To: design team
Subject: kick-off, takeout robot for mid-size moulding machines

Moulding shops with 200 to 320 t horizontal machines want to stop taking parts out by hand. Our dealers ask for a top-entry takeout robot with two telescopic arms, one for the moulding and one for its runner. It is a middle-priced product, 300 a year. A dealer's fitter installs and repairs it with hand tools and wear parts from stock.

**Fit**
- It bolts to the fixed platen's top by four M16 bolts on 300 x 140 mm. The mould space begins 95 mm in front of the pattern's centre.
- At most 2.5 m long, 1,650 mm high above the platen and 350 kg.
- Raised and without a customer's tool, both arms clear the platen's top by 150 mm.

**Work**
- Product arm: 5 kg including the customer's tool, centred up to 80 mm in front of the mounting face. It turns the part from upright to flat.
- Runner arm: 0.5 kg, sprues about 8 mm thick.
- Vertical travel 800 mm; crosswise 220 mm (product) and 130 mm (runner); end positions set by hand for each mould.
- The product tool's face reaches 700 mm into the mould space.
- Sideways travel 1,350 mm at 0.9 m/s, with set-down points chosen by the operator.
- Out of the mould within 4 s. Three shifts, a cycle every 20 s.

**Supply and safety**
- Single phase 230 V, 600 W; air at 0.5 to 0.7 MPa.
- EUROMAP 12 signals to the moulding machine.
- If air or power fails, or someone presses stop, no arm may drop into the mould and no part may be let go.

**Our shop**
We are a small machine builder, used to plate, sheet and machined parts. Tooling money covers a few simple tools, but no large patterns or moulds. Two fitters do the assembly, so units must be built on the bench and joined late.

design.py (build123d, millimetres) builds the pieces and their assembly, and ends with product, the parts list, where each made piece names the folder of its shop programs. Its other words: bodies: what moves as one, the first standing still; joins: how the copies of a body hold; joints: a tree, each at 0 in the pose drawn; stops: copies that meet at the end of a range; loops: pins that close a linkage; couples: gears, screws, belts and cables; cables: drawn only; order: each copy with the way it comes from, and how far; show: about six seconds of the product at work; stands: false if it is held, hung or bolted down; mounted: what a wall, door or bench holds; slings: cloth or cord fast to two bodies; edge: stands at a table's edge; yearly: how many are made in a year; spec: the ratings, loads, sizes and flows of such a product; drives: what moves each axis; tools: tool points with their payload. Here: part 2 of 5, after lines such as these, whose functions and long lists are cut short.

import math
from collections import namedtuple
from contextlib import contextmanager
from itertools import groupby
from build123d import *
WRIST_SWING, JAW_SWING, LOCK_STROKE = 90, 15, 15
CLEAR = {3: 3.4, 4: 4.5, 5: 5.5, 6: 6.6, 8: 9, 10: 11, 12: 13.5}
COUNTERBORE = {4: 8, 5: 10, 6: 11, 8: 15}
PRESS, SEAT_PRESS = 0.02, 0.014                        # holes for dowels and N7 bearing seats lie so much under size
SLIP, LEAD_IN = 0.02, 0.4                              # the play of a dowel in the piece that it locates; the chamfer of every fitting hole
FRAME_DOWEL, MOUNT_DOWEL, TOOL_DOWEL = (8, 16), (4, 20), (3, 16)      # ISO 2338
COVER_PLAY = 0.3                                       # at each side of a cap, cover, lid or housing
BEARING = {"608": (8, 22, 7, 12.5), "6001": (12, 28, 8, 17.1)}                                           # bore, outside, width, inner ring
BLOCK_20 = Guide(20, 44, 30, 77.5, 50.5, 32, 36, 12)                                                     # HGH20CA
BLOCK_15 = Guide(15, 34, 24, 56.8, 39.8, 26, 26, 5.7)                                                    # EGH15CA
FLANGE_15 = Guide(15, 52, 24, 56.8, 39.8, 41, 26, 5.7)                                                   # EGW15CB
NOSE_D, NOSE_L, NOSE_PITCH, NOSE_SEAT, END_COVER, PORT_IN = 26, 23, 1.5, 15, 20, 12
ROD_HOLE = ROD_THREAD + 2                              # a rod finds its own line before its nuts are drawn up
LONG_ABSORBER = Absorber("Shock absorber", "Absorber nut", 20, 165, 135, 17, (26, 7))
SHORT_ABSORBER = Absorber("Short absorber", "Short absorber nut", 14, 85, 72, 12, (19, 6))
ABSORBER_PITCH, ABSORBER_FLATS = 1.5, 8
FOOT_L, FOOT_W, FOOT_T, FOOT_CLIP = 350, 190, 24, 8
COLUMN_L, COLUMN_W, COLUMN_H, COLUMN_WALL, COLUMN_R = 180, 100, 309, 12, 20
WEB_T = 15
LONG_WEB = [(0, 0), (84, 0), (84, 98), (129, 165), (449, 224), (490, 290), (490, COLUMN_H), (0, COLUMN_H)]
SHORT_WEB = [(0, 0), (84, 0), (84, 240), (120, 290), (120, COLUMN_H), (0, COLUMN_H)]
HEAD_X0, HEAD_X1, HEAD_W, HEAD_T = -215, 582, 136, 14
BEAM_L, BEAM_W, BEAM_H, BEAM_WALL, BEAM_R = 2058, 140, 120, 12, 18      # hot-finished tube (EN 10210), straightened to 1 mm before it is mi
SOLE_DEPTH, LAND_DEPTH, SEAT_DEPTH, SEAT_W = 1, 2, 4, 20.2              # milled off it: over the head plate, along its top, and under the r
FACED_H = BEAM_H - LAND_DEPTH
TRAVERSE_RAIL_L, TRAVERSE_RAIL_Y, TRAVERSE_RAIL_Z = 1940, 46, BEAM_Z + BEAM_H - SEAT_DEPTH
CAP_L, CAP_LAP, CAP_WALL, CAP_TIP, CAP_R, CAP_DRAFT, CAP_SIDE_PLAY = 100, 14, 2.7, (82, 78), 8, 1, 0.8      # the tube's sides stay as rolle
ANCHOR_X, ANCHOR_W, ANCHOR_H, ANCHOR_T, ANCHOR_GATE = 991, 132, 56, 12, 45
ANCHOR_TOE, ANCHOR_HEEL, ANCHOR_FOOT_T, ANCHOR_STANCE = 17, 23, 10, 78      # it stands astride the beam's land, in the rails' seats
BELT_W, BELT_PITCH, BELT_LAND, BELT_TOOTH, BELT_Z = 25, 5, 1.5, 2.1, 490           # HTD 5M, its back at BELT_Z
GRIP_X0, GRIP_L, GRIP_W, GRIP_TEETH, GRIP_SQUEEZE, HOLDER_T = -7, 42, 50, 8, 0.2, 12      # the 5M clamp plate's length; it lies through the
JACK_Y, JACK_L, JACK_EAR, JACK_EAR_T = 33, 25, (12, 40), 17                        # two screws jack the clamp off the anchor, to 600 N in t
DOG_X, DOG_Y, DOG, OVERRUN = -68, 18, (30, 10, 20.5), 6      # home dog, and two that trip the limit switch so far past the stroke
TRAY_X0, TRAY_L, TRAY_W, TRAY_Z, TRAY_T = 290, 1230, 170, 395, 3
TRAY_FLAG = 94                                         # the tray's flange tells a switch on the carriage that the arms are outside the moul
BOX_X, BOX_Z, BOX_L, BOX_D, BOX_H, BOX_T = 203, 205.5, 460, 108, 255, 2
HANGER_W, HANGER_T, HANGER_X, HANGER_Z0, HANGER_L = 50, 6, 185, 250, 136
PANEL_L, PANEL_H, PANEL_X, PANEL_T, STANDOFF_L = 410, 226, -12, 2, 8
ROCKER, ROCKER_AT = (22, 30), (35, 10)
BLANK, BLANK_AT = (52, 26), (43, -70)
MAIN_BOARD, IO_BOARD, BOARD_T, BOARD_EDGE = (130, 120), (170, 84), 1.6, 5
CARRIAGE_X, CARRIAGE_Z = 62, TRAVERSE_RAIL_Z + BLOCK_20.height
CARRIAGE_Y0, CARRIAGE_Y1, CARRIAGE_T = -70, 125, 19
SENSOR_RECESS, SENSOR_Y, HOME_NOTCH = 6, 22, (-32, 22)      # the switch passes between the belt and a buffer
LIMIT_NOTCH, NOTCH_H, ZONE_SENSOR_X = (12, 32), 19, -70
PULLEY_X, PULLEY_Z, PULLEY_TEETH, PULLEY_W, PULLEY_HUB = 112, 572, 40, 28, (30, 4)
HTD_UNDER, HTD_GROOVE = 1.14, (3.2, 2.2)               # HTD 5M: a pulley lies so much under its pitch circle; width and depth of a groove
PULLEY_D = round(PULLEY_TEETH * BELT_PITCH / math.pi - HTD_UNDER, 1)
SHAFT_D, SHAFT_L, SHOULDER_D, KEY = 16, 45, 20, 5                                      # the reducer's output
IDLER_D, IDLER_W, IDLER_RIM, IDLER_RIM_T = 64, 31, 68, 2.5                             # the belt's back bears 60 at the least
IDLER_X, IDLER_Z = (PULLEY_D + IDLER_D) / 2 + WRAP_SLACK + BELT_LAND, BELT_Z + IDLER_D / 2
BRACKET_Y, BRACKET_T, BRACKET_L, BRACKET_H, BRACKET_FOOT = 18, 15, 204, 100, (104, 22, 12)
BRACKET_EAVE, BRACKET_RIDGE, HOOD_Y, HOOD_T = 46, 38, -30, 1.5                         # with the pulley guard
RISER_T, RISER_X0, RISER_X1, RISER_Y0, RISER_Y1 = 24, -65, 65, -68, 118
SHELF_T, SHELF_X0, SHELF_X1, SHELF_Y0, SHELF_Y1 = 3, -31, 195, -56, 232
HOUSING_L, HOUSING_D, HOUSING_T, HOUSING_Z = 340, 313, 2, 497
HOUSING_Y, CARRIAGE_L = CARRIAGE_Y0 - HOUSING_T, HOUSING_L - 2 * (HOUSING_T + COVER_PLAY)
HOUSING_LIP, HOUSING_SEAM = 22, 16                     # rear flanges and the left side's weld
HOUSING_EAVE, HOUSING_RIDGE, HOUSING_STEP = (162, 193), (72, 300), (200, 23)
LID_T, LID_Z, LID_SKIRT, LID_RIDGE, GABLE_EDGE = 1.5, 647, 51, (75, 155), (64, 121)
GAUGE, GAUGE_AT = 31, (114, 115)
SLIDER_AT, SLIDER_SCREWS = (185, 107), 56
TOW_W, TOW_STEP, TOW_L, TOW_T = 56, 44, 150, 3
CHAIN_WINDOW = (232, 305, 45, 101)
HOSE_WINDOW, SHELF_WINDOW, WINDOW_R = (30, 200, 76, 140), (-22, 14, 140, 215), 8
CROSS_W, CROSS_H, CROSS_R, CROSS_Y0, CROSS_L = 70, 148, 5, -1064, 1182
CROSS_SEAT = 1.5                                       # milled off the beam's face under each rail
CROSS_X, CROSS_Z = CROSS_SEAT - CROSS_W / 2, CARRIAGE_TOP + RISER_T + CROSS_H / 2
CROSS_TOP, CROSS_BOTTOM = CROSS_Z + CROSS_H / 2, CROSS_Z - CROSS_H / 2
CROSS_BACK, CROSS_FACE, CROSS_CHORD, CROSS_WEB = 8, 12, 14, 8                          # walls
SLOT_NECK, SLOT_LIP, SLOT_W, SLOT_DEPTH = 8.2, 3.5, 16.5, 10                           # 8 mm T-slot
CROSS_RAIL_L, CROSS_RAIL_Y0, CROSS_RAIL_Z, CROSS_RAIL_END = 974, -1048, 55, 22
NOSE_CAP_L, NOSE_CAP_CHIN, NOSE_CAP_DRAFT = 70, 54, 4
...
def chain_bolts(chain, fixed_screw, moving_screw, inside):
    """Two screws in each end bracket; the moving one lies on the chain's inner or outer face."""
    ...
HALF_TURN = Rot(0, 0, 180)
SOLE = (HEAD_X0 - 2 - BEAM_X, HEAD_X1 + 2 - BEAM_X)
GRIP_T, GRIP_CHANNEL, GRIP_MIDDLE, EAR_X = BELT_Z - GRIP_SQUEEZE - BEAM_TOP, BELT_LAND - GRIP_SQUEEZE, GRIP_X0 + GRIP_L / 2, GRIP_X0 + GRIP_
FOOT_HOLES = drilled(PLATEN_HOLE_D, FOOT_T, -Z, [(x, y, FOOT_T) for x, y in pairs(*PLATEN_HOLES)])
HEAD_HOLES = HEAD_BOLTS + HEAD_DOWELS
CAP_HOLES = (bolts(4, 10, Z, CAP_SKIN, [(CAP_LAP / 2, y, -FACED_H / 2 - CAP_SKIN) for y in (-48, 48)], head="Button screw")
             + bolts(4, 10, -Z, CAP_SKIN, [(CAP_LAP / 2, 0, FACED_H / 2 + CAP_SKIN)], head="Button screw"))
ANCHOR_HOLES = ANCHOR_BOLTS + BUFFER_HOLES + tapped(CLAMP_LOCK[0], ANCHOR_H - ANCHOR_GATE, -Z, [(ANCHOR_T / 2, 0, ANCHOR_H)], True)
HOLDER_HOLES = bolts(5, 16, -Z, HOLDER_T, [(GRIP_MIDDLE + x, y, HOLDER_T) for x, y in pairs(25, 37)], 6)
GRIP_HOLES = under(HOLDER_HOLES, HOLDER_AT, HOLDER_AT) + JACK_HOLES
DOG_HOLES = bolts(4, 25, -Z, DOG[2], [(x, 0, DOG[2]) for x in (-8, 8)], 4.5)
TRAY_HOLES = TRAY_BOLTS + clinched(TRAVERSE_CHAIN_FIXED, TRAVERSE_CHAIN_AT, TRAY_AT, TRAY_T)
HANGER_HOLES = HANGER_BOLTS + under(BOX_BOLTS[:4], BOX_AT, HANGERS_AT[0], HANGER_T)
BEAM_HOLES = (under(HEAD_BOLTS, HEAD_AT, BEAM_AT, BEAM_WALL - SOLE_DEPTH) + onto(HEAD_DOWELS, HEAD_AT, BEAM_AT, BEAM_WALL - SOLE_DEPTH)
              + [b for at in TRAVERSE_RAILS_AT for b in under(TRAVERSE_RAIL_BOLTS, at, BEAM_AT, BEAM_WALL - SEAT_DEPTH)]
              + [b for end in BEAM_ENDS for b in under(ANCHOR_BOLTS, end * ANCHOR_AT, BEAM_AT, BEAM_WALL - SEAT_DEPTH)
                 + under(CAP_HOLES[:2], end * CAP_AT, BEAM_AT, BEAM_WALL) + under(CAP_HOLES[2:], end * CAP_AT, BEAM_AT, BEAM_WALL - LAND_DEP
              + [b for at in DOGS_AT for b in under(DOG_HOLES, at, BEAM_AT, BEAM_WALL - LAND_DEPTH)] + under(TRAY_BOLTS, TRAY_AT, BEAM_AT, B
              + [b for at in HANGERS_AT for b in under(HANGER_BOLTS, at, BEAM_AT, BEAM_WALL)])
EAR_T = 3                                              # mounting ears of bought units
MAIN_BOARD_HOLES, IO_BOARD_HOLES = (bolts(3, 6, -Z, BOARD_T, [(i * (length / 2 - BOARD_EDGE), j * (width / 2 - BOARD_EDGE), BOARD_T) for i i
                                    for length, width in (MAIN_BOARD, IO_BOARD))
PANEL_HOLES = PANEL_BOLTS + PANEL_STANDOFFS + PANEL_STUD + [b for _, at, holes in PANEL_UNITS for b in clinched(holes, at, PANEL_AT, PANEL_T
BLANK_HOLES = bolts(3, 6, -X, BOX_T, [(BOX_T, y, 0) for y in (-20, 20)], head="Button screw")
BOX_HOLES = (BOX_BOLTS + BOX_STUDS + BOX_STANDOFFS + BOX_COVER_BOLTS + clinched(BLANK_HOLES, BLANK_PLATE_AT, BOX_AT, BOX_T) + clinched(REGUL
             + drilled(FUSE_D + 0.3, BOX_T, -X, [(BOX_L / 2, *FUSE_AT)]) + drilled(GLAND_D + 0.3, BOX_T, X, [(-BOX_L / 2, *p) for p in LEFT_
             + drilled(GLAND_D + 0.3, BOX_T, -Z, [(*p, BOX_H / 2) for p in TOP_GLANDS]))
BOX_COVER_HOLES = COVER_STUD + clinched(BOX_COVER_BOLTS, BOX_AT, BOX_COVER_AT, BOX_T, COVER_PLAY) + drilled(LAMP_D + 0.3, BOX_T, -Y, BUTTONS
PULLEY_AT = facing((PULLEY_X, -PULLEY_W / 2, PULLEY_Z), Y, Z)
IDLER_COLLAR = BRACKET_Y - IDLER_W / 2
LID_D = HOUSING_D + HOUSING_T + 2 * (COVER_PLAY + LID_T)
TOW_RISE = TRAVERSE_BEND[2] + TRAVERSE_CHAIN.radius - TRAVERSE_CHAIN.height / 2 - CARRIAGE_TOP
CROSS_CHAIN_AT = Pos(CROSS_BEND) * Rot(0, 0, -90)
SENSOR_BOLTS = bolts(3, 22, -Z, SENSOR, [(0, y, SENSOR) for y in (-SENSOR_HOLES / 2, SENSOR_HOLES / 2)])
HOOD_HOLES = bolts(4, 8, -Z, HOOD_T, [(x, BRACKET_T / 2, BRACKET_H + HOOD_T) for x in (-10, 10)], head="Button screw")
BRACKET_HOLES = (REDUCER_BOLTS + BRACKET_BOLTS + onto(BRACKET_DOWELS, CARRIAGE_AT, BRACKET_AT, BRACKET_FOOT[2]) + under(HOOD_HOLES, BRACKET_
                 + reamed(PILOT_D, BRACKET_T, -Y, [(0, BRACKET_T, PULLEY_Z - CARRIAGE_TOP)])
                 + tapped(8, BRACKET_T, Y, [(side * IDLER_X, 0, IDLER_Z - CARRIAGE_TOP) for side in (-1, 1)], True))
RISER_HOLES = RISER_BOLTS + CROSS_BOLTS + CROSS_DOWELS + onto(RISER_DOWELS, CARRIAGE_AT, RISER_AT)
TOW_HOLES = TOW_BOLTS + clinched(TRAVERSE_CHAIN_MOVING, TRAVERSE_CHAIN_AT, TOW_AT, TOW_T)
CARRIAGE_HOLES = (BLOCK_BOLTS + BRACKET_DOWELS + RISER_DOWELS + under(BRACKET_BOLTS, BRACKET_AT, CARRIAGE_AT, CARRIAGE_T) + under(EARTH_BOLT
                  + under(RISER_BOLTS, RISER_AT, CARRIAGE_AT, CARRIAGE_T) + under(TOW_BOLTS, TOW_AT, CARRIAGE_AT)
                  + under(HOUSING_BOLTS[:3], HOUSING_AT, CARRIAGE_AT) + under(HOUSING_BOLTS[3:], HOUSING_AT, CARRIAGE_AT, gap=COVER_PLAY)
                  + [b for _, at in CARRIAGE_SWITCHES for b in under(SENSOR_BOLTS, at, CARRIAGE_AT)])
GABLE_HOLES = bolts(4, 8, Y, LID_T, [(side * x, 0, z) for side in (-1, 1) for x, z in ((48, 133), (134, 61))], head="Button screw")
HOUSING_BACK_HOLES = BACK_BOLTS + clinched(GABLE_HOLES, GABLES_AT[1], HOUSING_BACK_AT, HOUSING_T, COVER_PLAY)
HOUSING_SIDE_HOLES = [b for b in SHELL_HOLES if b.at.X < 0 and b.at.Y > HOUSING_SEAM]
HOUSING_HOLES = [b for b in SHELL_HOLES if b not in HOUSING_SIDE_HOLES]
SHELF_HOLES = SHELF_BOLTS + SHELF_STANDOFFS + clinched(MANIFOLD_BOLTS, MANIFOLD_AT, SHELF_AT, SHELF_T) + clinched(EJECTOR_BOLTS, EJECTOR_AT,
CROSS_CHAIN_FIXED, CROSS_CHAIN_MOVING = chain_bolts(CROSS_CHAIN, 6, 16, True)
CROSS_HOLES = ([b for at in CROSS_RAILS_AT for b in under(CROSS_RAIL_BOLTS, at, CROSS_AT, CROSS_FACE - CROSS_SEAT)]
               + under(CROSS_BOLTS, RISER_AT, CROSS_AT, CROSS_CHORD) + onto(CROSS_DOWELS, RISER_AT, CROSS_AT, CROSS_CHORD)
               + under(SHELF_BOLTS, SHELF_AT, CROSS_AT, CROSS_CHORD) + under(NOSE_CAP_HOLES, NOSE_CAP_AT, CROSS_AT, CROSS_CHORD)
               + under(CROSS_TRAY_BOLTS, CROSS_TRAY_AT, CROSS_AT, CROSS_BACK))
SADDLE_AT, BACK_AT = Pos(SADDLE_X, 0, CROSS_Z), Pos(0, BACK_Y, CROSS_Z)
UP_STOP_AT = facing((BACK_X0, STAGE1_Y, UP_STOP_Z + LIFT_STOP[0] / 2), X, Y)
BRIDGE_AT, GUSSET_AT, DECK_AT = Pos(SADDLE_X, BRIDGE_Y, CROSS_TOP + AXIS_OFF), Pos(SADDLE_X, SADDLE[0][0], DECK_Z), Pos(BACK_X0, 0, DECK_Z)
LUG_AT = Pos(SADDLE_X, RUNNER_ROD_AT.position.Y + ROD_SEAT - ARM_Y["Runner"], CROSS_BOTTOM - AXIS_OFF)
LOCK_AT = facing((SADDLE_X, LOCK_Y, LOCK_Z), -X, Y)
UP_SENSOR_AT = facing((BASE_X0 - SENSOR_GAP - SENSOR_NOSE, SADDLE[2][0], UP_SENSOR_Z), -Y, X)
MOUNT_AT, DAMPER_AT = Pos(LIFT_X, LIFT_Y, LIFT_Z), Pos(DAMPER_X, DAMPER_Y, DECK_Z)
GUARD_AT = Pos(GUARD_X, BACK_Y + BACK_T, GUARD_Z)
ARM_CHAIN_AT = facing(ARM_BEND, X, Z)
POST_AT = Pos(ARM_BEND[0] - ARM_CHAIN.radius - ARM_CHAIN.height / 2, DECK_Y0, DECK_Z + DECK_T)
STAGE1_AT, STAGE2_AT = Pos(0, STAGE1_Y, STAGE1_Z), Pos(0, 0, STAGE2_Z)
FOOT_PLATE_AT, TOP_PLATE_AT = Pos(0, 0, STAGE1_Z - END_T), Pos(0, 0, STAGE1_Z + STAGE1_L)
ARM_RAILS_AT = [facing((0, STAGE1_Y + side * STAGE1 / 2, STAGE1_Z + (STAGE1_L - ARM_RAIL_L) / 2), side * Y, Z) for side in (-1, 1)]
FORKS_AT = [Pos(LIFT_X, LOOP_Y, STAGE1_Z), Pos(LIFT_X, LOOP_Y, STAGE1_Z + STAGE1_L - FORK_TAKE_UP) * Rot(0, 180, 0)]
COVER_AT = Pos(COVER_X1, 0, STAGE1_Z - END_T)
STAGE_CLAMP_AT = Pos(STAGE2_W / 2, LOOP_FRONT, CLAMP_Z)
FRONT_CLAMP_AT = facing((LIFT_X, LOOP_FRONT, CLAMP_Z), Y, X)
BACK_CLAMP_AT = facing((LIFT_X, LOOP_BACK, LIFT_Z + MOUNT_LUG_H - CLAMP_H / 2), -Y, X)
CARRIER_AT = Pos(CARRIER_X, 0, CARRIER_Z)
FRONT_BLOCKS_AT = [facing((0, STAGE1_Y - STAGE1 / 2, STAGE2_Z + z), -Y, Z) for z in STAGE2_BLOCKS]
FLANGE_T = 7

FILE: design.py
FLANGE_BOLTS = bolts(4, 16, Z, FLANGE_T, [(x, y, FLANGE_15.height - FLANGE_T) for x, y in pairs(FLANGE_15.along, FLANGE_15.across)])
LIFT_STOP_HOLES = bolts(6, 30, -Z, LIFT_STOP[1], [(0, y, LIFT_STOP[1]) for y in (-10, 10)], 11)
SADDLE_BLOCK_BOLTS = bolts(5, 12, -X, SADDLE_T, [(SADDLE_T, y + a, side * CROSS_RAIL_Z + b) for y in SADDLE_BLOCKS for side in (-1, 1)
                                                for a, b in pairs(BLOCK_20.along, BLOCK_20.across)], 7)
SADDLE_BACK_BOLTS = bolts(8, 30, X, SADDLE_T, [(0, BACK_Y + BACK_T / 2, z) for z in (-104, -18, 18, 104)])
SADDLE_DOWELS = dowels(FRAME_DOWEL, -X, [(SADDLE_T, BACK_Y + BACK_T / 2, side * CROSS_RAIL_Z) for side in (-1, 1)])
BRIDGE_BOLTS = bolts(6, 20, -X, SADDLE_T, [(SADDLE_T, BRIDGE_Y + NOSE_SEAT / 2, z) for z in (93, 119)], 7)
GUSSET_BOLTS = bolts(4, 16, -X, SADDLE_T, [(SADDLE_T, SADDLE[0][0] + GUSSET_T / 2, z) for z in (103, 122)], 6)
LUG_BOLTS = bolts(6, 20, -X, SADDLE_T, [(SADDLE_T, LUG_AT.position.Y + NOSE_SEAT / 2, LUG_AT.position.Z - CROSS_Z + z) for z in (-8, 8)], 7)
LOCK_BOLTS = bolts(5, 70, -Z, LOCK_L, [(x, y, LOCK_L) for x, y in pairs(28, 28)])
DECK_SADDLE_BOLTS = bolts(5, 12, -Z, DECK_T, [(-SADDLE_T / 2, y, DECK_T) for y in (26, 70)], head="Button screw")
DECK_BRIDGE_BOLTS = bolts(5, 12, -Z, DECK_T, [(x, BRIDGE_Y + NOSE_SEAT / 2, DECK_T) for x in (-50, -90)], head="Button screw")
DECK_GUSSET_BOLT = bolts(5, 12, -Z, DECK_T, [(-48, SADDLE[0][0] + GUSSET_T / 2, DECK_T)], head="Button screw")
SADDLE_HOLES = (SADDLE_BLOCK_BOLTS + SADDLE_BACK_BOLTS + BRIDGE_BOLTS + GUSSET_BOLTS + LUG_BOLTS + under(LOCK_BOLTS, LOCK_AT, SADDLE_AT, SADDLE_T)
                + reamed(LOCK_PIN_D, SADDLE_T, X, [(0, LOCK_Y, LOCK_Z - CROSS_Z)]) + SADDLE_DOWELS + under(LIFT_STOP_HOLES, UP_STOP_AT, SADDLE_AT, SADDLE_T)
                + under(DECK_SADDLE_BOLTS, DECK_AT, SADDLE_AT) + under(SENSOR_BOLTS, UP_SENSOR_AT, SADDLE_AT))
LOCK_PORT = tapped(5, 4, -Y, [(0, LOCK / 2, 10)])
BRIDGE_HOLES = (drilled(NOSE_D + 0.2, NOSE_SEAT, Y, [(CYLINDER_X - BLOCK_20.height, 0, 0)]) + under(BRIDGE_BOLTS, SADDLE_AT, BRIDGE_AT)
                + under(DECK_BRIDGE_BOLTS, DECK_AT, BRIDGE_AT) + tapped(SHORT_ABSORBER.d, NOSE_SEAT, Y, [(REAR_ABSORBER_X - BLOCK_20.height, 0, 0)], True, ABSORBER_PITCH))
GUSSET_HOLES = under(GUSSET_BOLTS, SADDLE_AT, GUSSET_AT) + under(DECK_GUSSET_BOLT, DECK_AT, GUSSET_AT)
LUG_HOLES = drilled(ROD_HOLE, NOSE_SEAT, Y, [(CROSS_X - BLOCK_20.height, 0, 0)]) + under(LUG_BOLTS, SADDLE_AT, LUG_AT)
ARM_CHAIN_FIXED, ARM_CHAIN_MOVING = chain_bolts(ARM_CHAIN, 6, 6, False)
POST_BOLTS = bolts(4, 8, -Z, POST_T, [(-19, y, POST_T) for y in (20, 40)])
POST_HOLES = POST_BOLTS + under(ARM_CHAIN_FIXED, ARM_CHAIN_AT, POST_AT, POST_T)
SHOE_HOLES = drilled(CLEAR[4], SHOE[2], -Z, [(side * CROSS_CHAIN.width / 4, 0, SHOE[2]) for side in (-1, 1)])
DECK_BOLTS = DECK_SADDLE_BOLTS + DECK_BRIDGE_BOLTS + DECK_GUSSET_BOLT
JUNCTION_AT, JUNCTION_BOLTS = Pos(-135, 43, DECK_Z + DECK_T), bolts(4, 8, -Z, EAR_T, [(0, y, EAR_T) for y in (-34, 34)])
DECK_HOLES = (DECK_BOLTS + under(POST_BOLTS, POST_AT, DECK_AT, DECK_T) + under(JUNCTION_BOLTS, JUNCTION_AT, DECK_AT, DECK_T)
              + under(CROSS_CHAIN_MOVING, CROSS_CHAIN_AT, Pos(ARM_X, ARM_Y["Product"]) * DECK_AT, DECK_T, SHOE[2]))
BACK_BLOCK_BOLTS = bolts(4, 16, -Y, BACK_T, [(a, BACK_T, z + b) for z in STAGE1_BLOCKS for a, b in pairs(BLOCK_15.across, BLOCK_15.along)], 5)
MOUNT_BOLTS = bolts(5, 20, -Y, BACK_T, [(LIFT_X + x, BACK_T, LIFT_Z - NOSE_SEAT / 2 - CROSS_Z) for x in (-15.5, 15.5)], 5.5)
MOUNT_DOWELS = dowels(MOUNT_DOWEL, -Y, [(LIFT_X + x, BACK_T, LIFT_Z - NOSE_SEAT / 2 - CROSS_Z) for x in (-7, 7)], BACK_T)
DAMPER_BOLTS = bolts(6, 20, -Y, BACK_T, [(DAMPER_X + x, BACK_T, SADDLE_TOP - DAMPER_BLOCK[2] / 2) for x in (-9, 9)], 7)
GUARD_BOLTS = bolts(4, 8, -Y, COVER_T, [(36 - GUARD_X, COVER_T, z) for z in (60, 170)], head="Button screw")
GUARD_HOLES = GUARD_BOLTS + drilled(18, COVER_T, -Y, [(LIFT_X - GUARD_X, COVER_T, LIFT_Z + PORT_IN - GUARD_Z)])      # for the throttle's knob
BACK_HOLES = (BACK_BLOCK_BOLTS + MOUNT_BOLTS + MOUNT_DOWELS + DAMPER_BOLTS + under(GUARD_BOLTS, GUARD_AT, BACK_AT)
              + under(SADDLE_BACK_BOLTS, SADDLE_AT, BACK_AT) + onto(SADDLE_DOWELS, SADDLE_AT, BACK_AT))
CLAMP_HOLES = bolts(4, 16, -Z, CLAMP_T, [(x, y, CLAMP_T) for x, y in pairs(*CLAMP_SCREWS)])
MOUNT_HOLES = (drilled(NOSE_D + 0.2, NOSE_SEAT, -Z, [(0, 0, 0)]) + under(MOUNT_BOLTS, BACK_AT, MOUNT_AT) + onto(MOUNT_DOWELS, BACK_AT, MOUNT_AT)
               + under(CLAMP_HOLES, BACK_CLAMP_AT, MOUNT_AT, MOUNT_LUG_T))
DAMPER_HOLES = tapped(LONG_ABSORBER.d, DAMPER_BLOCK[2], -Z, [(0, 0, 0)], True, ABSORBER_PITCH) + under(DAMPER_BOLTS, BACK_AT, DAMPER_AT)
ARM_RAIL_BOLTS = rail_bolts(15, ARM_RAIL_L, 16)
STAGE1_CORNERS = [(x, STAGE1_Y + y) for x, y in pairs(STAGE1_PORTS, STAGE1_PORTS)]
FORK_SCREWS = [(LIFT_X, LOOP_Y + y) for y in (-6.5, 6.5)]
FOOT_STAGE_BOLTS, TOP_STAGE_BOLTS = bolts(6, 25, Z, END_T, [(*p, 0) for p in STAGE1_CORNERS]), bolts(6, 25, -Z, END_T, [(*p, END_T) for p in STAGE1_CORNERS])
FOOT_FORK_BOLTS, TOP_FORK_BOLTS = bolts(5, 20, Z, END_T, [(*p, 0) for p in FORK_SCREWS]), bolts(5, 25, -Z, END_T, [(*p, END_T) for p in FORK_SCREWS])
COVER_BOLTS = [bolts(4, 8, Y, COVER_T, [(-37, 0, z)]) + bolts(4, 8, -X, COVER_T, [(0, y, z) for y in (30, 57)]) for z in (END_T / 2, STAGE1_L + 1.5 * END_T)]
COVER_HOLES = COVER_BOLTS[0] + COVER_BOLTS[1]
FOOT_PLATE_HOLES = (FOOT_STAGE_BOLTS + FOOT_FORK_BOLTS + drilled(ROD_HOLE, END_T, Z, [(LIFT_X, LIFT_Y, 0)]) + under(COVER_BOLTS[0], COVER_AT, FOOT_PLATE_AT)
                    + tapped(SHORT_ABSORBER.d, END_T, Z, [(DAMPER_X, STAGE1_Y, 0)], True, ABSORBER_PITCH))
JAM_HOLES, JAM_SCREW_L = tapped(5, END_T, -Z, [(LIFT_X + x, LOOP_Y, END_T) for x in (-8, 8)], True), END_T + FORK_TAKE_UP      # lock the belt's take-up
TOP_PLATE_HOLES = TOP_STAGE_BOLTS + TOP_FORK_BOLTS + JAM_HOLES + under(COVER_BOLTS[1], COVER_AT, TOP_PLATE_AT)
STAGE1_HOLES = ([b for at in ARM_RAILS_AT for b in under(ARM_RAIL_BOLTS, at, STAGE1_AT, (STAGE1 - STAGE1_BORE) / 2 + 0.5)]
                + under(FOOT_STAGE_BOLTS, FOOT_PLATE_AT, STAGE1_AT) + under(TOP_STAGE_BOLTS, TOP_PLATE_AT, STAGE1_AT))
FORK_HOLES = under(FOOT_FORK_BOLTS, FOOT_PLATE_AT, FORKS_AT[0], FORK_BASE) + reamed(BUSH_D, FORK_W, X, [(-FORK_W / 2, 0, FORK_AXLE)], lead_ins=2)
STAGE_CLAMP_BOLTS = bolts(4, 16, -X, CLAMP_T, [(CLAMP_T, STAGE2_D - STAGE2_WALLS[2] / 2 - LOOP_FRONT, z) for z in (-4.5, 4.5)])
STAGE_CLAMP_HOLES = STAGE_CLAMP_BOLTS + under(CLAMP_HOLES, FRONT_CLAMP_AT, STAGE_CLAMP_AT, CLAMP_T)
CARRIER_BOLTS = bolts(4, 6, Y, CARRIER_T, [(-7, -CARRIER_T, z) for z in (10, 80)], head="Button screw")
CARRIER_HOLES = CARRIER_BOLTS + clinched(ARM_CHAIN_MOVING, ARM_CHAIN_AT, CARRIER_AT, CARRIER_T)
STAGE2_PORTS = [(side * STAGE2_PORT_X, STAGE2_D / 2) for side in (-1, 1)]
BASE_BOLTS = bolts(5, 40, Z, BASE_T, [(*p, -BASE_T) for p in STAGE2_PORTS])
STAGE2_HOLES = ([b for at in FRONT_BLOCKS_AT for b in under(FLANGE_BOLTS, at, STAGE2_AT, STAGE2_WALLS[2])] + under(STAGE_CLAMP_BOLTS, STAGE_CLAMP_AT, STAGE2_AT)
                + under(CARRIER_BOLTS, CARRIER_AT, STAGE2_AT, STAGE2_WALLS[1]) + tapped(5, 16, Z, [(*p, 0) for p in STAGE2_PORTS]))

# ---------------------------------------------------------------- places and hole patterns: wrist and gripper
TILT_AT, TILT_L = Pos(0, TILT_Y, TILT_Z), STAGE2_Z - BASE_T - TILT_Z
WRIST_AT = Pos(0, WRIST_Y, WRIST_Z)
CHEEKS_AT = [WRIST_AT * Pos(side * (TILT + CHEEK_T) / 2, 0, 0) for side in (-1, 1)]
TOOL_AT, BAR_AT = WRIST_AT * Pos(0, FLAP_FACE, 2), WRIST_AT * Pos(0, BAR_Y, 0)
LINK_AT = WRIST_AT * Pos(0, *CRANK_AT)
CLEVIS_AT = LINK_AT * Pos(0, 0, LINK_L)
UNION_PLATE_AT = Pos(TILT / 2, TILT_Y, UNION_Z)
TOOL_CHECK_AT = Pos(UNION_X, (UNION_Y[1] + UNION_Y[2]) / 2, UNION_Z - 18)
GRIPPER_AT, GRIPPER_L = Pos(0, STAGE2_D / 2, GRIPPER_Z), STAGE2_Z - GRIP_BAR_H - GRIPPER_Z
JAWS_AT = [Pos(0, STAGE2_D / 2, JAW_Z) * turn * Pos(JAW_X, 0, 0) * Rot(0, -JAW_SWING, 0) for turn in (Pos(), HALF_TURN)]      # open
SIDES_AT = [Pos(0, STAGE2_D / 2, JAW_Z) * turn * Pos(0, -GRIPPER_D / 2, 0) for turn in (Pos(), HALF_TURN)]
YOKE_AT = Pos(0, STAGE2_D / 2, JAW_Z + JAW_CAM_Z + GRIPPER_STROKE)
JAW_SLOT = [(-JAW_X, JAW_CAM_Z), tuple(Vector(-JAW_X, JAW_CAM_Z + GRIPPER_STROKE).rotate(Axis.Z, -JAW_SWING))[:2]]

TILT_BOLTS = bolts(5, 25, -Z, BASE_T, [(x, TILT_Y + y, 0) for x, y in pairs(29, 29)], 13)
BASE_HOLES = BASE_BOLTS + TILT_BOLTS
CHEEK_SCREWS, CHEEK_DOWEL = [(CRANK_AT[0] + y, 78 + z) for y, z in pairs(22, 16)], (CRANK_AT[0], 78)
BAR_DOWEL = (BAR_Y + BAR_T / 2, BAR_DOWEL_Z)           # keeps the stop from turning about its screws


def cheek_bolts(side):
    return (bolts(4, 16, -side * X, CHEEK_T, [(side * CHEEK_T / 2, *p) for p in CHEEK_SCREWS], head="Button screw"),
            bolts(5, 20, -side * X, CHEEK_T, [(side * CHEEK_T / 2, BAR_Y + BAR_T / 2, 0)], head="Button screw"))


CHEEK_HOLES = (sum(cheek_bolts(1), []) + reamed(BUSH_D, CHEEK_T, -X, [(CHEEK_T / 2, 0, 0)], lead_ins=2) + drilled(3, CHEEK_T, -X, [(CHEEK_T / 2, CRANK_AT[0], 41)])
               + reamed(CHEEK_PIN[0] - PRESS, CHEEK_T, -X, [(CHEEK_T / 2, *p) for p in (CHEEK_DOWEL, BAR_DOWEL)], lead_ins=2))
BAR_HOLES = [b for side, at in zip((-1, 1), CHEEKS_AT) for b in under(cheek_bolts(side)[1], at, BAR_AT)
             + onto(dowels(CHEEK_PIN, -side * X, [(side * CHEEK_T / 2, *BAR_DOWEL)], CHEEK_T), at, BAR_AT)]
UNION_BOLTS = bolts(4, 6, -X, UNION_T, [(UNION_T, y, 16) for y in (-14, 14)])
UNION_PLATE_HOLES = UNION_BOLTS + drilled(UNION_D + 0.3, UNION_T, -Z, [(UNION_X - TILT / 2, y - TILT_Y, 0) for y in UNION_Y])
TILT_PORTS = tapped(5, 4, X, [(-TILT / 2, 0, z) for z in (42, TILT_L - 14)])
TILT_HOLES = (under(TILT_BOLTS, STAGE2_AT, TILT_AT) + TILT_PORTS + under(UNION_BOLTS, UNION_PLATE_AT, TILT_AT)
              + [b for side, at in zip((-1, 1), CHEEKS_AT) for b in under(cheek_bolts(side)[0], at, TILT_AT)])
TOOL_BOLTS = bolts(5, 12, Y, TOOL_T, [(0, -TOOL_T, z) for z in (-14, 14)], 5.5)
TOOL_DOWELS = dowels(TOOL_DOWEL, Y, [(x, -TOOL_T, 0) for x in (-8, 8)], TOOL_T)
TOOL_HOLES = (TOOL_BOLTS + TOOL_DOWELS + tapped(5, TOOL_T, Y, [(x, -TOOL_T, z) for x, z in pairs(58, 36) + pairs(44, 47) + [(-29, 0), (29, 0)]], True)
              + drilled(3, TOOL_T, Y, [(x, -TOOL_T, z) for x, z in pairs(32, 36) + [(-14, 0), (14, 0)]]))
FLAP_HOLES = (reamed(PIVOT_D - PRESS, FLAP_W, X, [(-FLAP_W / 2, 0, 0)]) + reamed(LINK_PIN_D - PRESS, FLAP_W, X, [(-FLAP_W / 2, *CRANK_AT)])
              + under(TOOL_BOLTS, TOOL_AT, WRIST_AT) + onto(TOOL_DOWELS, TOOL_AT, WRIST_AT) + tapped(6, 14, Z, [(*STOP_SCREW_AT, FLAP_Z0)]))
LINK_HOLES = reamed(LINK_PIN_D + RUNNING, LINK_T, X, [(-LINK_T / 2, 0, z) for z in (0, LINK_L)], lead_ins=2)
CLEVIS_HOLES = reamed(LINK_PIN_D - PRESS, CLEVIS_W, X, [(-CLEVIS_W / 2, 0, 0)]) + tapped(6, CLEVIS_H - EYE_R - 1, -Z, [(0, 0, CLEVIS_H)], True)
GRIP_BAR_BOLTS = bolts(5, 60, Z, GRIP_BAR_H, [(*p, -GRIP_BAR_H) for p in STAGE2_PORTS])
GRIPPER_BOLTS = bolts(5, 40, -Z, GRIP_BAR_H, [(x, STAGE2_D / 2, 0) for x in (-13, 13)], 17)
GRIP_BAR_HOLES = GRIP_BAR_BOLTS + GRIPPER_BOLTS + drilled(LOCK_PIN_D + 2 * LOCK_GAP, 15, X, [(BASE_X0, LOCK_Y, LOCK_Z - STAGE2_Z)], False)
SIDE_BOLTS = bolts(3, 8, Y, SIDE_T, [(x, -SIDE_T, 63.5 + z) for x, z in pairs(30, 8)], head="Button screw")
SIDE_HOLES = SIDE_BOLTS + reamed(JAW_PIN_D - PRESS, SIDE_T, -Y, [(side * JAW_X, 0, 0) for side in (-1, 1)]) + drilled(6, SIDE_T, Y, [(0, -SIDE_T, JAW_CAM_Z)])
GRIPPER_PORTS = tapped(5, 5, -X, [(GRIPPER_W / 2, 0, z) for z in (42, 78)])
GRIPPER_HOLES = under(GRIPPER_BOLTS, STAGE2_AT, GRIPPER_AT) + GRIPPER_PORTS + [b for at in SIDES_AT for b in under(SIDE_BOLTS, at, GRIPPER_AT)]
JAW_HOLES = reamed(JAW_PIN_D + RUNNING, JAW_T, Y, [(0, -JAW_T / 2, 0)], lead_ins=2)


def under_jaw_face(y, z, depth):
    return Vector(JAW_BITE + JAW_HOLLOW * (JAW_L + z) / (JAW_L - JAW_ROOT) + depth, y, z)


# The roots of a jaw's grooves, from end to end: the sprue lies in one of the wide ones, and the teeth between them pull it out of the mould
JAW_VEES_Z = [1 + JAW_VEES[2] - JAW_L + k * JAW_VEES[1] for k in range(JAW_VEES[0])]
JAW_VEE_LINES = [[under_jaw_face(side * (JAW_T / 2 + 4), z, JAW_VEES[2]) for side in (-1, 1)] for z in JAW_VEES_Z]
JAW_SERRATION_LINES = [[under_jaw_face((k - (JAW_SERRATIONS[0] - 1) / 2) * JAW_SERRATIONS[1], z, JAW_SERRATIONS[2]) for z in (-JAW_L - 4, JAW_VEES_Z[-1])] for k in range(JAW_SERRATIONS[0])]
YOKE_HOLES = reamed(JAW_PIN_D - PRESS, YOKE_T, Y, [(0, -YOKE_T / 2, 0)]) + tapped(4, 9, -Z, [(0, 0, YOKE_H)])


# ================================================================ features
def drill(holes):
    """Cuts a list of holes in the part that is being built. Threads are plain, at their major diameter."""
    for _, like in groupby(holes, key=lambda b: b[2:]):
        like = list(like)
        b = like[0]
        with Locations(*[Plane(h.at, z_dir=h.way) for h in like]):
            Cylinder(b.d / 2, b.depth, align=UPRIGHT, mode=Mode.SUBTRACT)
            if b.sunk:
                Cylinder(COUNTERBORE[b.screw[1]] / 2, b.sunk, align=UPRIGHT, mode=Mode.SUBTRACT)
            if b.kind in ("tap", "ream") and not b.through:
                Cylinder(core_d(b) / 2, core_depth(b), align=UPRIGHT, mode=Mode.SUBTRACT)
        if b.lead_ins:
            with Locations(*[Plane(end.at, z_dir=end.way) for h in like for end in mouths(h)]):
                Cone(b.d / 2 + LEAD_IN, b.d / 2 - LEAD_IN, 2 * LEAD_IN, align=UPRIGHT, mode=Mode.SUBTRACT)


def slab(x0, x1, y0, y1, z0, z1, mode=Mode.ADD):
    with Locations((x0, y0, z0)):
        Box(x1 - x0, y1 - y0, z1 - z0, align=LOW, mode=mode)


def rod(d, z0, z1, at=(0, 0), mode=Mode.ADD):
    with Locations((*at, z0)):
        Cylinder(d / 2, z1 - z0, align=UPRIGHT, mode=mode)


def outline(corners, radius=0):
    """A face through corners (a, b), rounded by radius or by a corner's own third number."""
    with BuildSketch() as face:
        Polygon(*[c[:2] for c in corners], align=None)
        for a, b, *own in corners:
            if r := (own[0] if own else radius):
                fillet(face.vertices().sort_by_distance((a, b, 0))[0], r)
    return face.sketch


def folded(path, t):
    """The section of a sheet that follows path and lies t to its left, bent at an inner radius of t."""
    ways = [(Vector(b) - Vector(a)).normalized() for a, b in zip(path, path[1:])]
    near, far = [], []
    for p, before, after in zip(path, [ways[0], *ways], [*ways, ways[-1]]):
        turn = before.cross(after).Z
        q = Vector(p) + Z.cross(before + after) * (t / (1 + before.dot(after)))
        near.append((*p, 2 * t if turn > 1e-6 else t if turn < -1e-6 else 0))
        far.append((q.X, q.Y, t if turn > 1e-6 else 2 * t if turn < -1e-6 else 0))
    return outline(near + far[::-1])


def along_x(face, x0, x1, mode=Mode.ADD):
    """Extrudes a face drawn in (y, z)."""
    extrude(Plane.YZ.offset(x0) * face, x1 - x0, dir=X, mode=mode)


def along_y(face, y0, y1, mode=Mode.ADD):
    """Extrudes a face drawn in (x, z)."""
    extrude(Plane.XZ.offset(-y0) * face, y1 - y0, dir=Y, mode=mode)


def along_z(face, z0, z1, mode=Mode.ADD):
    extrude(Plane.XY.offset(z0) * face, z1 - z0, dir=Z, mode=mode)


def oblong(a0, a1, b0, b1, radius=0):
    return outline([(a0, b0), (a1, b0), (a1, b1), (a0, b1)], radius)


def spin(profile):
    """Revolves a profile of (diameter, z) about z."""
    revolve(Plane.XZ * outline([(d / 2, z) for d, z in profile]), Axis.Z)


def both_sides(half):
    """A symmetric outline from its right half."""
    return half + [(-a, *rest) for a, *rest in half[::-1]]


def tube_section(w, h, wall, r):
    with BuildSketch() as section:
        RectangleRounded(w, h, r)
        RectangleRounded(w - 2 * wall, h - 2 * wall, r - wall, mode=Mode.SUBTRACT)
    return section.sketch


# ================================================================ pedestal and traverse beam
def make_foot():
    with BuildPart() as foot:
        with BuildSketch() as plan:
            Rectangle(FOOT_L, FOOT_W)
            chamfer(plan.vertices(), FOOT_CLIP)
            Circle(20, mode=Mode.SUBTRACT)      # vents and drains the column
        extrude(amount=FOOT_T)
        drill(FOOT_HOLES)
    return foot.part


def make_column():
    with BuildPart() as column:
        along_z(tube_section(COLUMN_L, COLUMN_W, COLUMN_WALL, COLUMN_R), 0, COLUMN_H)
    return column.part


def make_long_web():
    with BuildPart() as web:
        along_y(outline([(x, z, 12 if 0 < z < COLUMN_H else 0) for x, z in LONG_WEB]), -WEB_T / 2, WEB_T / 2)
    return web.part

def make_short_web():
    with BuildPart() as web:
        along_y(outline([(x, z, 12 if 0 < z < COLUMN_H else 0) for x, z in SHORT_WEB]), -WEB_T / 2, WEB_T / 2)
    return web.part


def make_head_plate():
    with BuildPart() as plate:
        along_z(oblong(HEAD_X0, HEAD_X1, -HEAD_W / 2, HEAD_W / 2, 3), 0, HEAD_T)
        drill(HEAD_HOLES)
    return plate.part


def make_traverse_beam():
    with BuildPart() as beam:
        along_x(Pos(0, BEAM_H / 2) * tube_section(BEAM_W, BEAM_H, BEAM_WALL, BEAM_R), -BEAM_L / 2, BEAM_L / 2)
        slab(*SOLE, -BEAM_W / 2, BEAM_W / 2, 0, SOLE_DEPTH, Mode.SUBTRACT)
        slab(-BEAM_L / 2, BEAM_L / 2, -BEAM_W / 2, BEAM_W / 2, FACED_H, BEAM_H, Mode.SUBTRACT)
        for side in (-1, 1):      # rail seats, open outward, with a shoulder on the inside
            y0, y1 = sorted((side * (TRAVERSE_RAIL_Y - SEAT_W / 2), side * BEAM_W / 2))
            slab(-BEAM_L / 2, BEAM_L / 2, y0, y1, BEAM_H - SEAT_DEPTH, BEAM_H, Mode.SUBTRACT)
        drill(BEAM_HOLES)
    return beam.part


def cap_body(inset):
    """The traverse cap's outside, or with inset = its wall, the room inside it."""
    wide, high = BEAM_W + 2 * (CAP_SIDE_PLAY + CAP_WALL - inset), FACED_H + 2 * (COVER_PLAY + CAP_WALL - inset)
    draft = 2 * CAP_LAP * math.tan(math.radians(CAP_DRAFT))
    rows = [(0, wide + draft, high + draft), (CAP_LAP, wide, high), (CAP_L - inset, *(v - 1.4 * inset for v in CAP_TIP))]
    with BuildPart() as body:
        for x, w, h in rows:
            with BuildSketch(Plane.YZ.offset(x)):
                RectangleRounded(w, h, CAP_R - inset)
        loft(ruled=True)
        fillet([e for e in body.edges() if e.bounding_box().size.X < 0.01 and e.center().X > 1], 4.5 - inset)
    return body.part


def make_traverse_cap(holes=CAP_HOLES):
    with BuildPart() as cap:
        add(cap_body(0))
        add(cap_body(CAP_WALL), mode=Mode.SUBTRACT)
        drill(holes)
    return cap.part


def make_belt_anchor():
    """A gate over the belt's clamp: its outer face takes the clamp's jack screws, its inner one the buffers."""
    gate, stance, heel = GRIP_W / 2 + 1, ANCHOR_STANCE / 2, JACK_EAR[1] + 2
    with BuildPart() as anchor:
        along_y(outline([(-ANCHOR_TOE, 0), (ANCHOR_HEEL, 0), (ANCHOR_HEEL, ANCHOR_FOOT_T), (ANCHOR_T, ANCHOR_FOOT_T), (ANCHOR_T, ANCHOR_H), (0, ANCHOR_H),
                         (0, ANCHOR_FOOT_T), (-ANCHOR_TOE, ANCHOR_FOOT_T)]), -ANCHOR_W / 2, ANCHOR_W / 2)
        along_x(outline(both_sides([(gate, ANCHOR_GATE, 6.5), (gate, stance - gate), (stance, 0), (ANCHOR_W / 2, 0), (ANCHOR_W / 2, ANCHOR_H, 5)])), -ANCHOR_TOE, ANCHOR_HEEL, Mode.INTERSECT)
        slab(ANCHOR_T, ANCHOR_HEEL, -heel, heel, 0, ANCHOR_FOOT_T, Mode.SUBTRACT)      # lets the clamp's ears pass
        drill(ANCHOR_HOLES)
    return anchor.part


def make_belt_holder():
    with BuildPart() as holder:
        along_z(oblong(GRIP_X0, GRIP_X0 + GRIP_L, -GRIP_W / 2, GRIP_W / 2, 2), 0, HOLDER_T)
        drill(HOLDER_HOLES)
    return holder.part


def make_belt_grip():
    ear_y, tail = JACK_EAR[1], GRIP_X0 + GRIP_L
    side = [(GRIP_X0, GRIP_W / 2, 2), (EAR_X, GRIP_W / 2, 4.5), (EAR_X, ear_y, 2), (tail, ear_y, 2)]
    with BuildPart() as grip:
        along_z(outline(side + [(x, -y, r) for x, y, r in side[::-1]]), -GRIP_T, 0)
        slab(EAR_X - 5, tail, -ear_y, ear_y, -GRIP_T, -JACK_EAR_T, Mode.SUBTRACT)      # clears the beam's cap
        slab(GRIP_X0, tail, -BELT_W / 2 - 0.2, BELT_W / 2 + 0.2, -GRIP_CHANNEL, 0, Mode.SUBTRACT)
        with BuildSketch():      # grooves for the belt's teeth
            with Locations((GRIP_MIDDLE, 0)):
                with GridLocations(BELT_PITCH, 0, GRIP_TEETH, 1):
                    SlotCenterToCenter(BELT_W, HTD_GROOVE[0], rotation=90)
        extrude(amount=-GRIP_CHANNEL - HTD_GROOVE[1], mode=Mode.SUBTRACT)
        drill(GRIP_HOLES)
    return grip.part


def make_home_dog():
    with BuildPart() as dog:
        along_z(oblong(-DOG[0] / 2, DOG[0] / 2, -DOG[1] / 2, DOG[1] / 2, 1), 0, DOG[2])
        drill(DOG_HOLES)
    return dog.part


def make_traverse_tray():
    with BuildPart() as tray:
        along_x(folded([(0, TRAY_FLAG), (0, -TRAY_T), (TRAY_W, -TRAY_T), (TRAY_W, 25)], TRAY_T), 0, TRAY_L)
        drill(TRAY_HOLES)
    return tray.part


# ================================================================ control box
def make_box_hanger():
    with BuildPart() as hanger:
        along_y(oblong(-HANGER_W / 2, HANGER_W / 2, 0, HANGER_L, 5), 0, HANGER_T)
        drill(HANGER_HOLES)
    return hanger.part


def make_control_box():
    x, z, bend = BOX_L / 2, BOX_H / 2, 2 * BOX_T
    with BuildPart() as box:
        along_z(folded([(-x, BOX_D), (-x, 0), (x, 0), (x, BOX_D)], BOX_T), bend + 1 - z, z - bend - 1)
        along_x(folded([(BOX_D, z), (0, z), (0, -z), (BOX_D, -z)], BOX_T), bend + 1 - x, x - bend - 1)
        for side in (-1, 1):      # the walls close the corners
            slab(*sorted((side * x, side * (x - BOX_T))), bend + 2, BOX_D, BOX_T + 0.3 - z, z - BOX_T - 0.3)
            slab(BOX_T + 0.3 - x, x - BOX_T - 0.3, bend + 2, BOX_D, *sorted((side * z, side * (z - BOX_T))))
        with BuildSketch(Plane.YZ.offset(x)):
            with Locations(ROCKER_AT):
                Rectangle(*ROCKER)
            with Locations(BLANK_AT):
                RectangleRounded(28, 14, 2)
        extrude(amount=-BOX_T, mode=Mode.SUBTRACT)
        drill(BOX_HOLES)
    return box.part


def make_box_cover():
    x, z = BOX_L / 2 - BOX_T - 0.5, BOX_H / 2 - BOX_T - COVER_PLAY
    with BuildPart() as cover:
        along_x(folded([(-22, -z), (0, -z), (0, z), (-22, z)], BOX_T), -x, x)
        with BuildSketch(Plane.XZ):      # vents
            with Locations((-70, -85), (-70, 85)):
                with GridLocations(14, 0, 18, 1):
                    SlotOverall(36, 4, rotation=90)
        extrude(amount=BOX_T, mode=Mode.SUBTRACT)
        drill(BOX_COVER_HOLES)
    return cover.part


def make_gear_panel():
    with BuildPart() as panel:
        along_y(oblong(-PANEL_L / 2, PANEL_L / 2, -PANEL_H / 2 + 4, PANEL_H / 2 - 4, 4), 0, PANEL_T)
        drill(PANEL_HOLES)
    return panel.part


def make_blanking_plate():
    with BuildPart() as plate:
        along_x(oblong(-BLANK[0] / 2, BLANK[0] / 2, -BLANK[1] / 2, BLANK[1] / 2, 4), 0, BOX_T)
        drill(BLANK_HOLES)
    return plate.part


def bare_board(size, holes):
    with BuildPart() as board:
        Box(*size, BOARD_T, align=UPRIGHT)
        drill(holes)
    return board.part


def make_main_board():
    return bare_board(MAIN_BOARD, MAIN_BOARD_HOLES)


def make_io_board():
    return bare_board(IO_BOARD, IO_BOARD_HOLES)


# ================================================================ carriage
def make_carriage_plate():
    x, belt_x = CARRIAGE_L / 2, PULLEY_X - CARRIAGE_X
    with BuildPart() as plate:
        along_z(oblong(-x, x, CARRIAGE_Y0, CARRIAGE_Y1, 4), 0, CARRIAGE_T)
        slab(x - SENSOR_RECESS, x, *HOME_NOTCH, 0, CARRIAGE_T, Mode.SUBTRACT)
        slab(-x, SENSOR_RECESS - x, *LIMIT_NOTCH, 0, CARRIAGE_T, Mode.SUBTRACT)
        reach = IDLER_X + IDLER_RIM / 2 + 0.5
        along_z(oblong(belt_x - reach, belt_x + reach, 1 - BRACKET_Y, BRACKET_Y - 1, 3), 0, CARRIAGE_T, Mode.SUBTRACT)      # window for the idlers
        drill(CARRIAGE_HOLES)
    return plate.part


def make_drive_bracket():
    """Its foot is screwed down from above, so that the whole drive comes out through the housing's back."""
    length, depth, high = BRACKET_FOOT
    with BuildPart() as bracket:
        slab(-length / 2, length / 2, BRACKET_T, BRACKET_T + depth, 0, high)
        along_y(outline(both_sides([(BRACKET_L / 2, 0), (BRACKET_L / 2, BRACKET_EAVE, 8), (BRACKET_RIDGE, BRACKET_H, 8)])), 0, BRACKET_T)
        drill(BRACKET_HOLES)
    return bracket.part


def make_pulley_guard():
    """A hood over the drive pulley and its idlers, which the drive bracket closes behind; its left corner steps over the riser"""
    x, front, step = BRACKET_L / 2, HOOD_Y - BRACKET_Y, (CROSS_X + RISER_X1 + 2 - PULLEY_X, RISER_T + 2)
    rim = [(x, 1), (x, BRACKET_EAVE), (BRACKET_RIDGE, BRACKET_H - HOOD_T), (-BRACKET_RIDGE, BRACKET_H - HOOD_T), (-x, BRACKET_EAVE), (-x, step[1])]
    flange = folded([(-2 * HOOD_T, front), (2 * HOOD_T, front), (2 * HOOD_T, BRACKET_T)], HOOD_T)
    with BuildPart() as guard:
        along_y(outline([*rim, step, (step[0], 1)]), front, front + HOOD_T)
        for a, b in zip(rim, rim[1:]):
            start, edge = Vector(a[0], 0, a[1]), Vector(b[0] - a[0], 0, b[1] - a[1])
            way = edge.normalized()
            extrude(Plane(start + way * HOOD_T, x_dir=Y.cross(way), z_dir=way) * flange, edge.length - 2 * HOOD_T, dir=way)
        drill(HOOD_HOLES)
    return guard.part


def belt_grooves(d, teeth, groove, length):
    """Round-bottomed grooves for a toothed belt, from z = 0."""
    width, depth = groove
    with BuildSketch() as grooves:
        with PolarLocations(d / 2 - depth + width, teeth):
            SlotCenterToCenter(width, width)
    extrude(grooves.sketch, length, mode=Mode.SUBTRACT)


KEYWAY_TO = SHAFT_D / 2 + 2.3                          # DIN 6885
DRIVE_PULLEY = [(SHAFT_D + 1, 0), (PULLEY_D, 0), (PULLEY_D, PULLEY_W), (PULLEY_HUB[0], PULLEY_W), (PULLEY_HUB[0], PULLEY_W + PULLEY_HUB[1]),
                (SHAFT_D + 1, PULLEY_W + PULLEY_HUB[1]), (SHAFT_D, PULLEY_W + PULLEY_HUB[1] - 0.5), (SHAFT_D, 0.5)]


def make_drive_pulley():
    with BuildPart() as pulley:
        spin(DRIVE_PULLEY)
        belt_grooves(PULLEY_D, PULLEY_TEETH, HTD_GROOVE, PULLEY_W)
        slab(0, KEYWAY_TO, -KEY / 2, KEY / 2, 0, PULLEY_W + PULLEY_HUB[1], Mode.SUBTRACT)
    return pulley.part


def bearing_seats(bearing, width):
    """The bore of a wheel with a bearing in each end, from z = width down to 0."""
    _, d, deep, _ = BEARING[bearing]
    half = [(d + 1, 0), (d - SEAT_PRESS, 0.5), (d - SEAT_PRESS, deep), (d - 3, deep)]
    return [(across, width - z) for across, z in half] + half[::-1]


def make_idler():
    with BuildPart() as idler:
        spin([(IDLER_RIM, 0), (IDLER_RIM, IDLER_RIM_T), (IDLER_D, IDLER_RIM_T), (IDLER_D, IDLER_W - IDLER_RIM_T), (IDLER_RIM, IDLER_W - IDLER_RIM_T),
              (IDLER_RIM, IDLER_W), *bearing_seats("6001", IDLER_W)])
    return idler.part


JOURNAL_PLAY = 0.01
IDLER_AXLE_D, IDLER_AXLE_L, IDLER_AXLE_BORE, IDLER_COLLAR_D = BEARING["6001"][0] - JOURNAL_PLAY, IDLER_W - 0.3, 8.5, 17


def make_idler_axle():
    with BuildPart() as axle:
        spin([(IDLER_AXLE_BORE, -IDLER_COLLAR), (IDLER_COLLAR_D, -IDLER_COLLAR), (IDLER_COLLAR_D, 0), (IDLER_AXLE_D, 0), (IDLER_AXLE_D, IDLER_AXLE_L - 0.4),
              (IDLER_AXLE_D - 0.8, IDLER_AXLE_L), (IDLER_AXLE_BORE, IDLER_AXLE_L)])
    return axle.part


IDLER_SLEEVE = (12.2, 16, IDLER_W - 2 * BEARING["6001"][2])      # bore, outside, length


def plain_sleeve(bore, d, length):
    with BuildPart() as sleeve:
        rod(d, 0, length)
        rod(bore, 0, length, mode=Mode.SUBTRACT)
    return sleeve.part


def make_idler_sleeve():
    return plain_sleeve(*IDLER_SLEEVE)


HEAVY_WASHER = (8.4, 21, 4)      # DIN 7349
IDLER_BOLT = bolts(8, 50, -Z, IDLER_W, [(0, 0, IDLER_W + HEAVY_WASHER[2])])
END_WASHER = (24, 3)
END_WASHER_AT, END_WASHER_BOLT = PULLEY_AT * Pos(0, 0, -END_WASHER[1]), bolts(5, 16, Z, END_WASHER[1], [(0, 0, 0)])


def make_end_washer():
    with BuildPart() as washer:
        rod(END_WASHER[0], 0, END_WASHER[1])
        rod(CLEAR[5], 0, END_WASHER[1], mode=Mode.SUBTRACT)
    return washer.part


def make_riser():
    with BuildPart() as riser:
        along_z(outline([(RISER_X0, RISER_Y0), (RISER_X1, RISER_Y0), (RISER_X1, -24), (42, -24), (42, 36), (RISER_X1, 36), (RISER_X1, RISER_Y1), (RISER_X0, RISER_Y1)], 5), 0, RISER_T)
        drill(RISER_HOLES)
    return riser.part


def make_tow_bracket():
    with BuildPart() as bracket:
        along_x(folded([(0, 0), (TOW_STEP, 0), (TOW_STEP, TOW_RISE - TOW_T), (TOW_L, TOW_RISE - TOW_T)], TOW_T), -TOW_W / 2, TOW_W / 2)
        drill(TOW_HOLES)
    return bracket.part


def make_valve_shelf():
    with BuildPart() as shelf:
        along_y(folded([(SHELF_X0, 0), (SHELF_X1, 0), (SHELF_X1, 22)], SHELF_T), SHELF_Y0, SHELF_Y1)
        along_z(oblong(*SHELF_WINDOW, WINDOW_R), 0, SHELF_T, Mode.SUBTRACT)      # cable way
        drill(SHELF_HOLES)
    return shelf.part


def gable(bottom):
    return outline(both_sides([(HOUSING_L / 2, bottom), (HOUSING_L / 2, HOUSING_EAVE[1]), HOUSING_EAVE, HOUSING_RIDGE]))


def housing_walls(path):
    along_z(folded(path, HOUSING_T), 0, HOUSING_RIDGE[1])
    along_y(gable(0), 0, HOUSING_D, Mode.INTERSECT)
    slab(-HOUSING_L / 2, HOUSING_L / 2, HOUSING_STEP[0], HOUSING_D, 0, HOUSING_STEP[1], Mode.SUBTRACT)


def make_housing():
    x, beam_x = HOUSING_L / 2, CROSS_X - CARRIAGE_X
    with BuildPart() as housing:
        housing_walls([(-x, HOUSING_SEAM), (-x, 0), (x, 0), (x, HOUSING_D), (x - HOUSING_LIP, HOUSING_D)])
        slab(beam_x - CROSS_W / 2 - 2, beam_x + CROSS_W / 2 + 2, 0, HOUSING_T, 0, CROSS_TOP + 2 - HOUSING_Z, Mode.SUBTRACT)      # for the crosswise beam
        slab(x - HOUSING_T, x, *(y - HOUSING_Y for y in HOME_NOTCH), 0, NOTCH_H, Mode.SUBTRACT)      # for the home switch
        along_x(oblong(*CHAIN_WINDOW, 2), x - HOUSING_T, x, Mode.SUBTRACT)
        with BuildSketch(Plane.YZ.offset(x)):
            with Locations(GAUGE_AT):
                Rectangle(GAUGE, GAUGE)
            with Locations(SLIDER_AT):
                Rectangle(8, 14)
        extrude(amount=-HOUSING_T, mode=Mode.SUBTRACT)
        drill(HOUSING_HOLES)
    return housing.part


def make_housing_side():
    x = HOUSING_L / 2
    with BuildPart() as side:
        housing_walls([(HOUSING_LIP - x, HOUSING_D), (-x, HOUSING_D), (-x, HOUSING_SEAM)])
        along_x(oblong(*HOSE_WINDOW, WINDOW_R), -x, HOUSING_T - x, Mode.SUBTRACT)
        slab(-x, HOUSING_T - x, *(y - HOUSING_Y for y in LIMIT_NOTCH), 0, NOTCH_H, Mode.SUBTRACT)      # for the limit switch
        drill(HOUSING_SIDE_HOLES)
    return side.part


def make_housing_back():
    with BuildPart() as back:
        along_y(gable(HOUSING_STEP[1]), 0, HOUSING_T)
        with BuildSketch(Plane.XZ):      # vents behind the servo
            with Locations((0, 80)):
                with GridLocations(16, 0, 13, 1):
                    SlotOverall(60, 5, rotation=90)
        extrude(amount=-HOUSING_T, mode=Mode.SUBTRACT)
        drill(HOUSING_BACK_HOLES)
    return back.part


LID_HALF = [(HOUSING_L / 2 + 0.5, 0), (HOUSING_L / 2 + 0.5, LID_SKIRT), LID_RIDGE]      # inside


def make_lid():
    with BuildPart() as lid:
        along_y(folded(both_sides(LID_HALF)[::-1], LID_T), -LID_D / 2, LID_D / 2)
    return lid.part


def make_lid_gable():
    with BuildPart() as strip:
        rim = both_sides([LID_HALF[0], *[(*p, LID_T) for p in LID_HALF[1:]]])
        along_y(outline(rim + both_sides([(LID_HALF[0][0] - 4, 0), GABLE_EDGE])[::-1]), 0, LID_T)
        drill(GABLE_HOLES)
    return strip.part


# ================================================================ crosswise beam
def t_slot():
    """The room of a T-slot whose mouth is at the origin and opens toward +y."""
    with BuildSketch() as slot:
        Rectangle(SLOT_NECK, SLOT_LIP, align=(Align.CENTER, Align.MAX))
        add(oblong(-SLOT_W / 2, SLOT_W / 2, -SLOT_DEPTH, -SLOT_LIP, 0.5))
    return slot.sketch


def cross_section():
    with BuildSketch() as section:
        RectangleRounded(CROSS_W, CROSS_H, CROSS_R)
        room = CROSS_H / 2 - CROSS_CHORD - CROSS_WEB / 2
        for side in (-1, 1):
            with Locations(((CROSS_BACK - CROSS_FACE) / 2, side * (CROSS_WEB + room) / 2)):
                RectangleRounded(CROSS_W - CROSS_BACK - CROSS_FACE, room, 2, mode=Mode.SUBTRACT)
        for turn in (Pos(), HALF_TURN):
            add(turn * Pos(0, CROSS_H / 2) * t_slot(), mode=Mode.SUBTRACT)
    return section.sketch


def make_cross_beam():
    with BuildPart() as beam:
        along_y(cross_section(), 0, CROSS_L)
        for side in (-1, 1):      # rail seats, open outward, with a shoulder on the inside
            slab(CROSS_W / 2 - CROSS_SEAT, CROSS_W / 2, 0, CROSS_L, *sorted((side * (CROSS_RAIL_Z - SEAT_W / 2), side * CROSS_H / 2)), Mode.SUBTRACT)
        drill(CROSS_HOLES)
    return beam.part


def nose_cap_body(inset):
    """The crosswise cap's outside, or with inset = its wall, the room inside it."""
    skin, draft, side_draft = COVER_PLAY + CAP_WALL - inset, math.tan(math.radians(CAP_DRAFT)), math.tan(math.radians(NOSE_CAP_DRAFT))
    z = lambda x: CROSS_H / 2 + skin + (CAP_LAP - x) * draft
    y = lambda x: CROSS_W / 2 + skin + (CAP_LAP - x) * side_draft
    tip, chin = NOSE_CAP_L - inset, NOSE_CAP_CHIN - inset
    with BuildPart() as body:
        along_y(outline([(0, -z(0)), (chin, -z(chin), 22 - inset), (tip, z(tip), 28 - inset), (0, z(0))]), -y(0) - 1, y(0) + 1)
        along_z(outline([(0, -y(0)), (tip + 1, -y(tip + 1)), (tip + 1, y(tip + 1)), (0, y(0))]), -z(0) - 1, z(0) + 1, Mode.INTERSECT)
        fillet([e for e in body.edges() if e.center().X > 1 and abs(e.center().Y) > 1], 7 - inset)
    return body.part
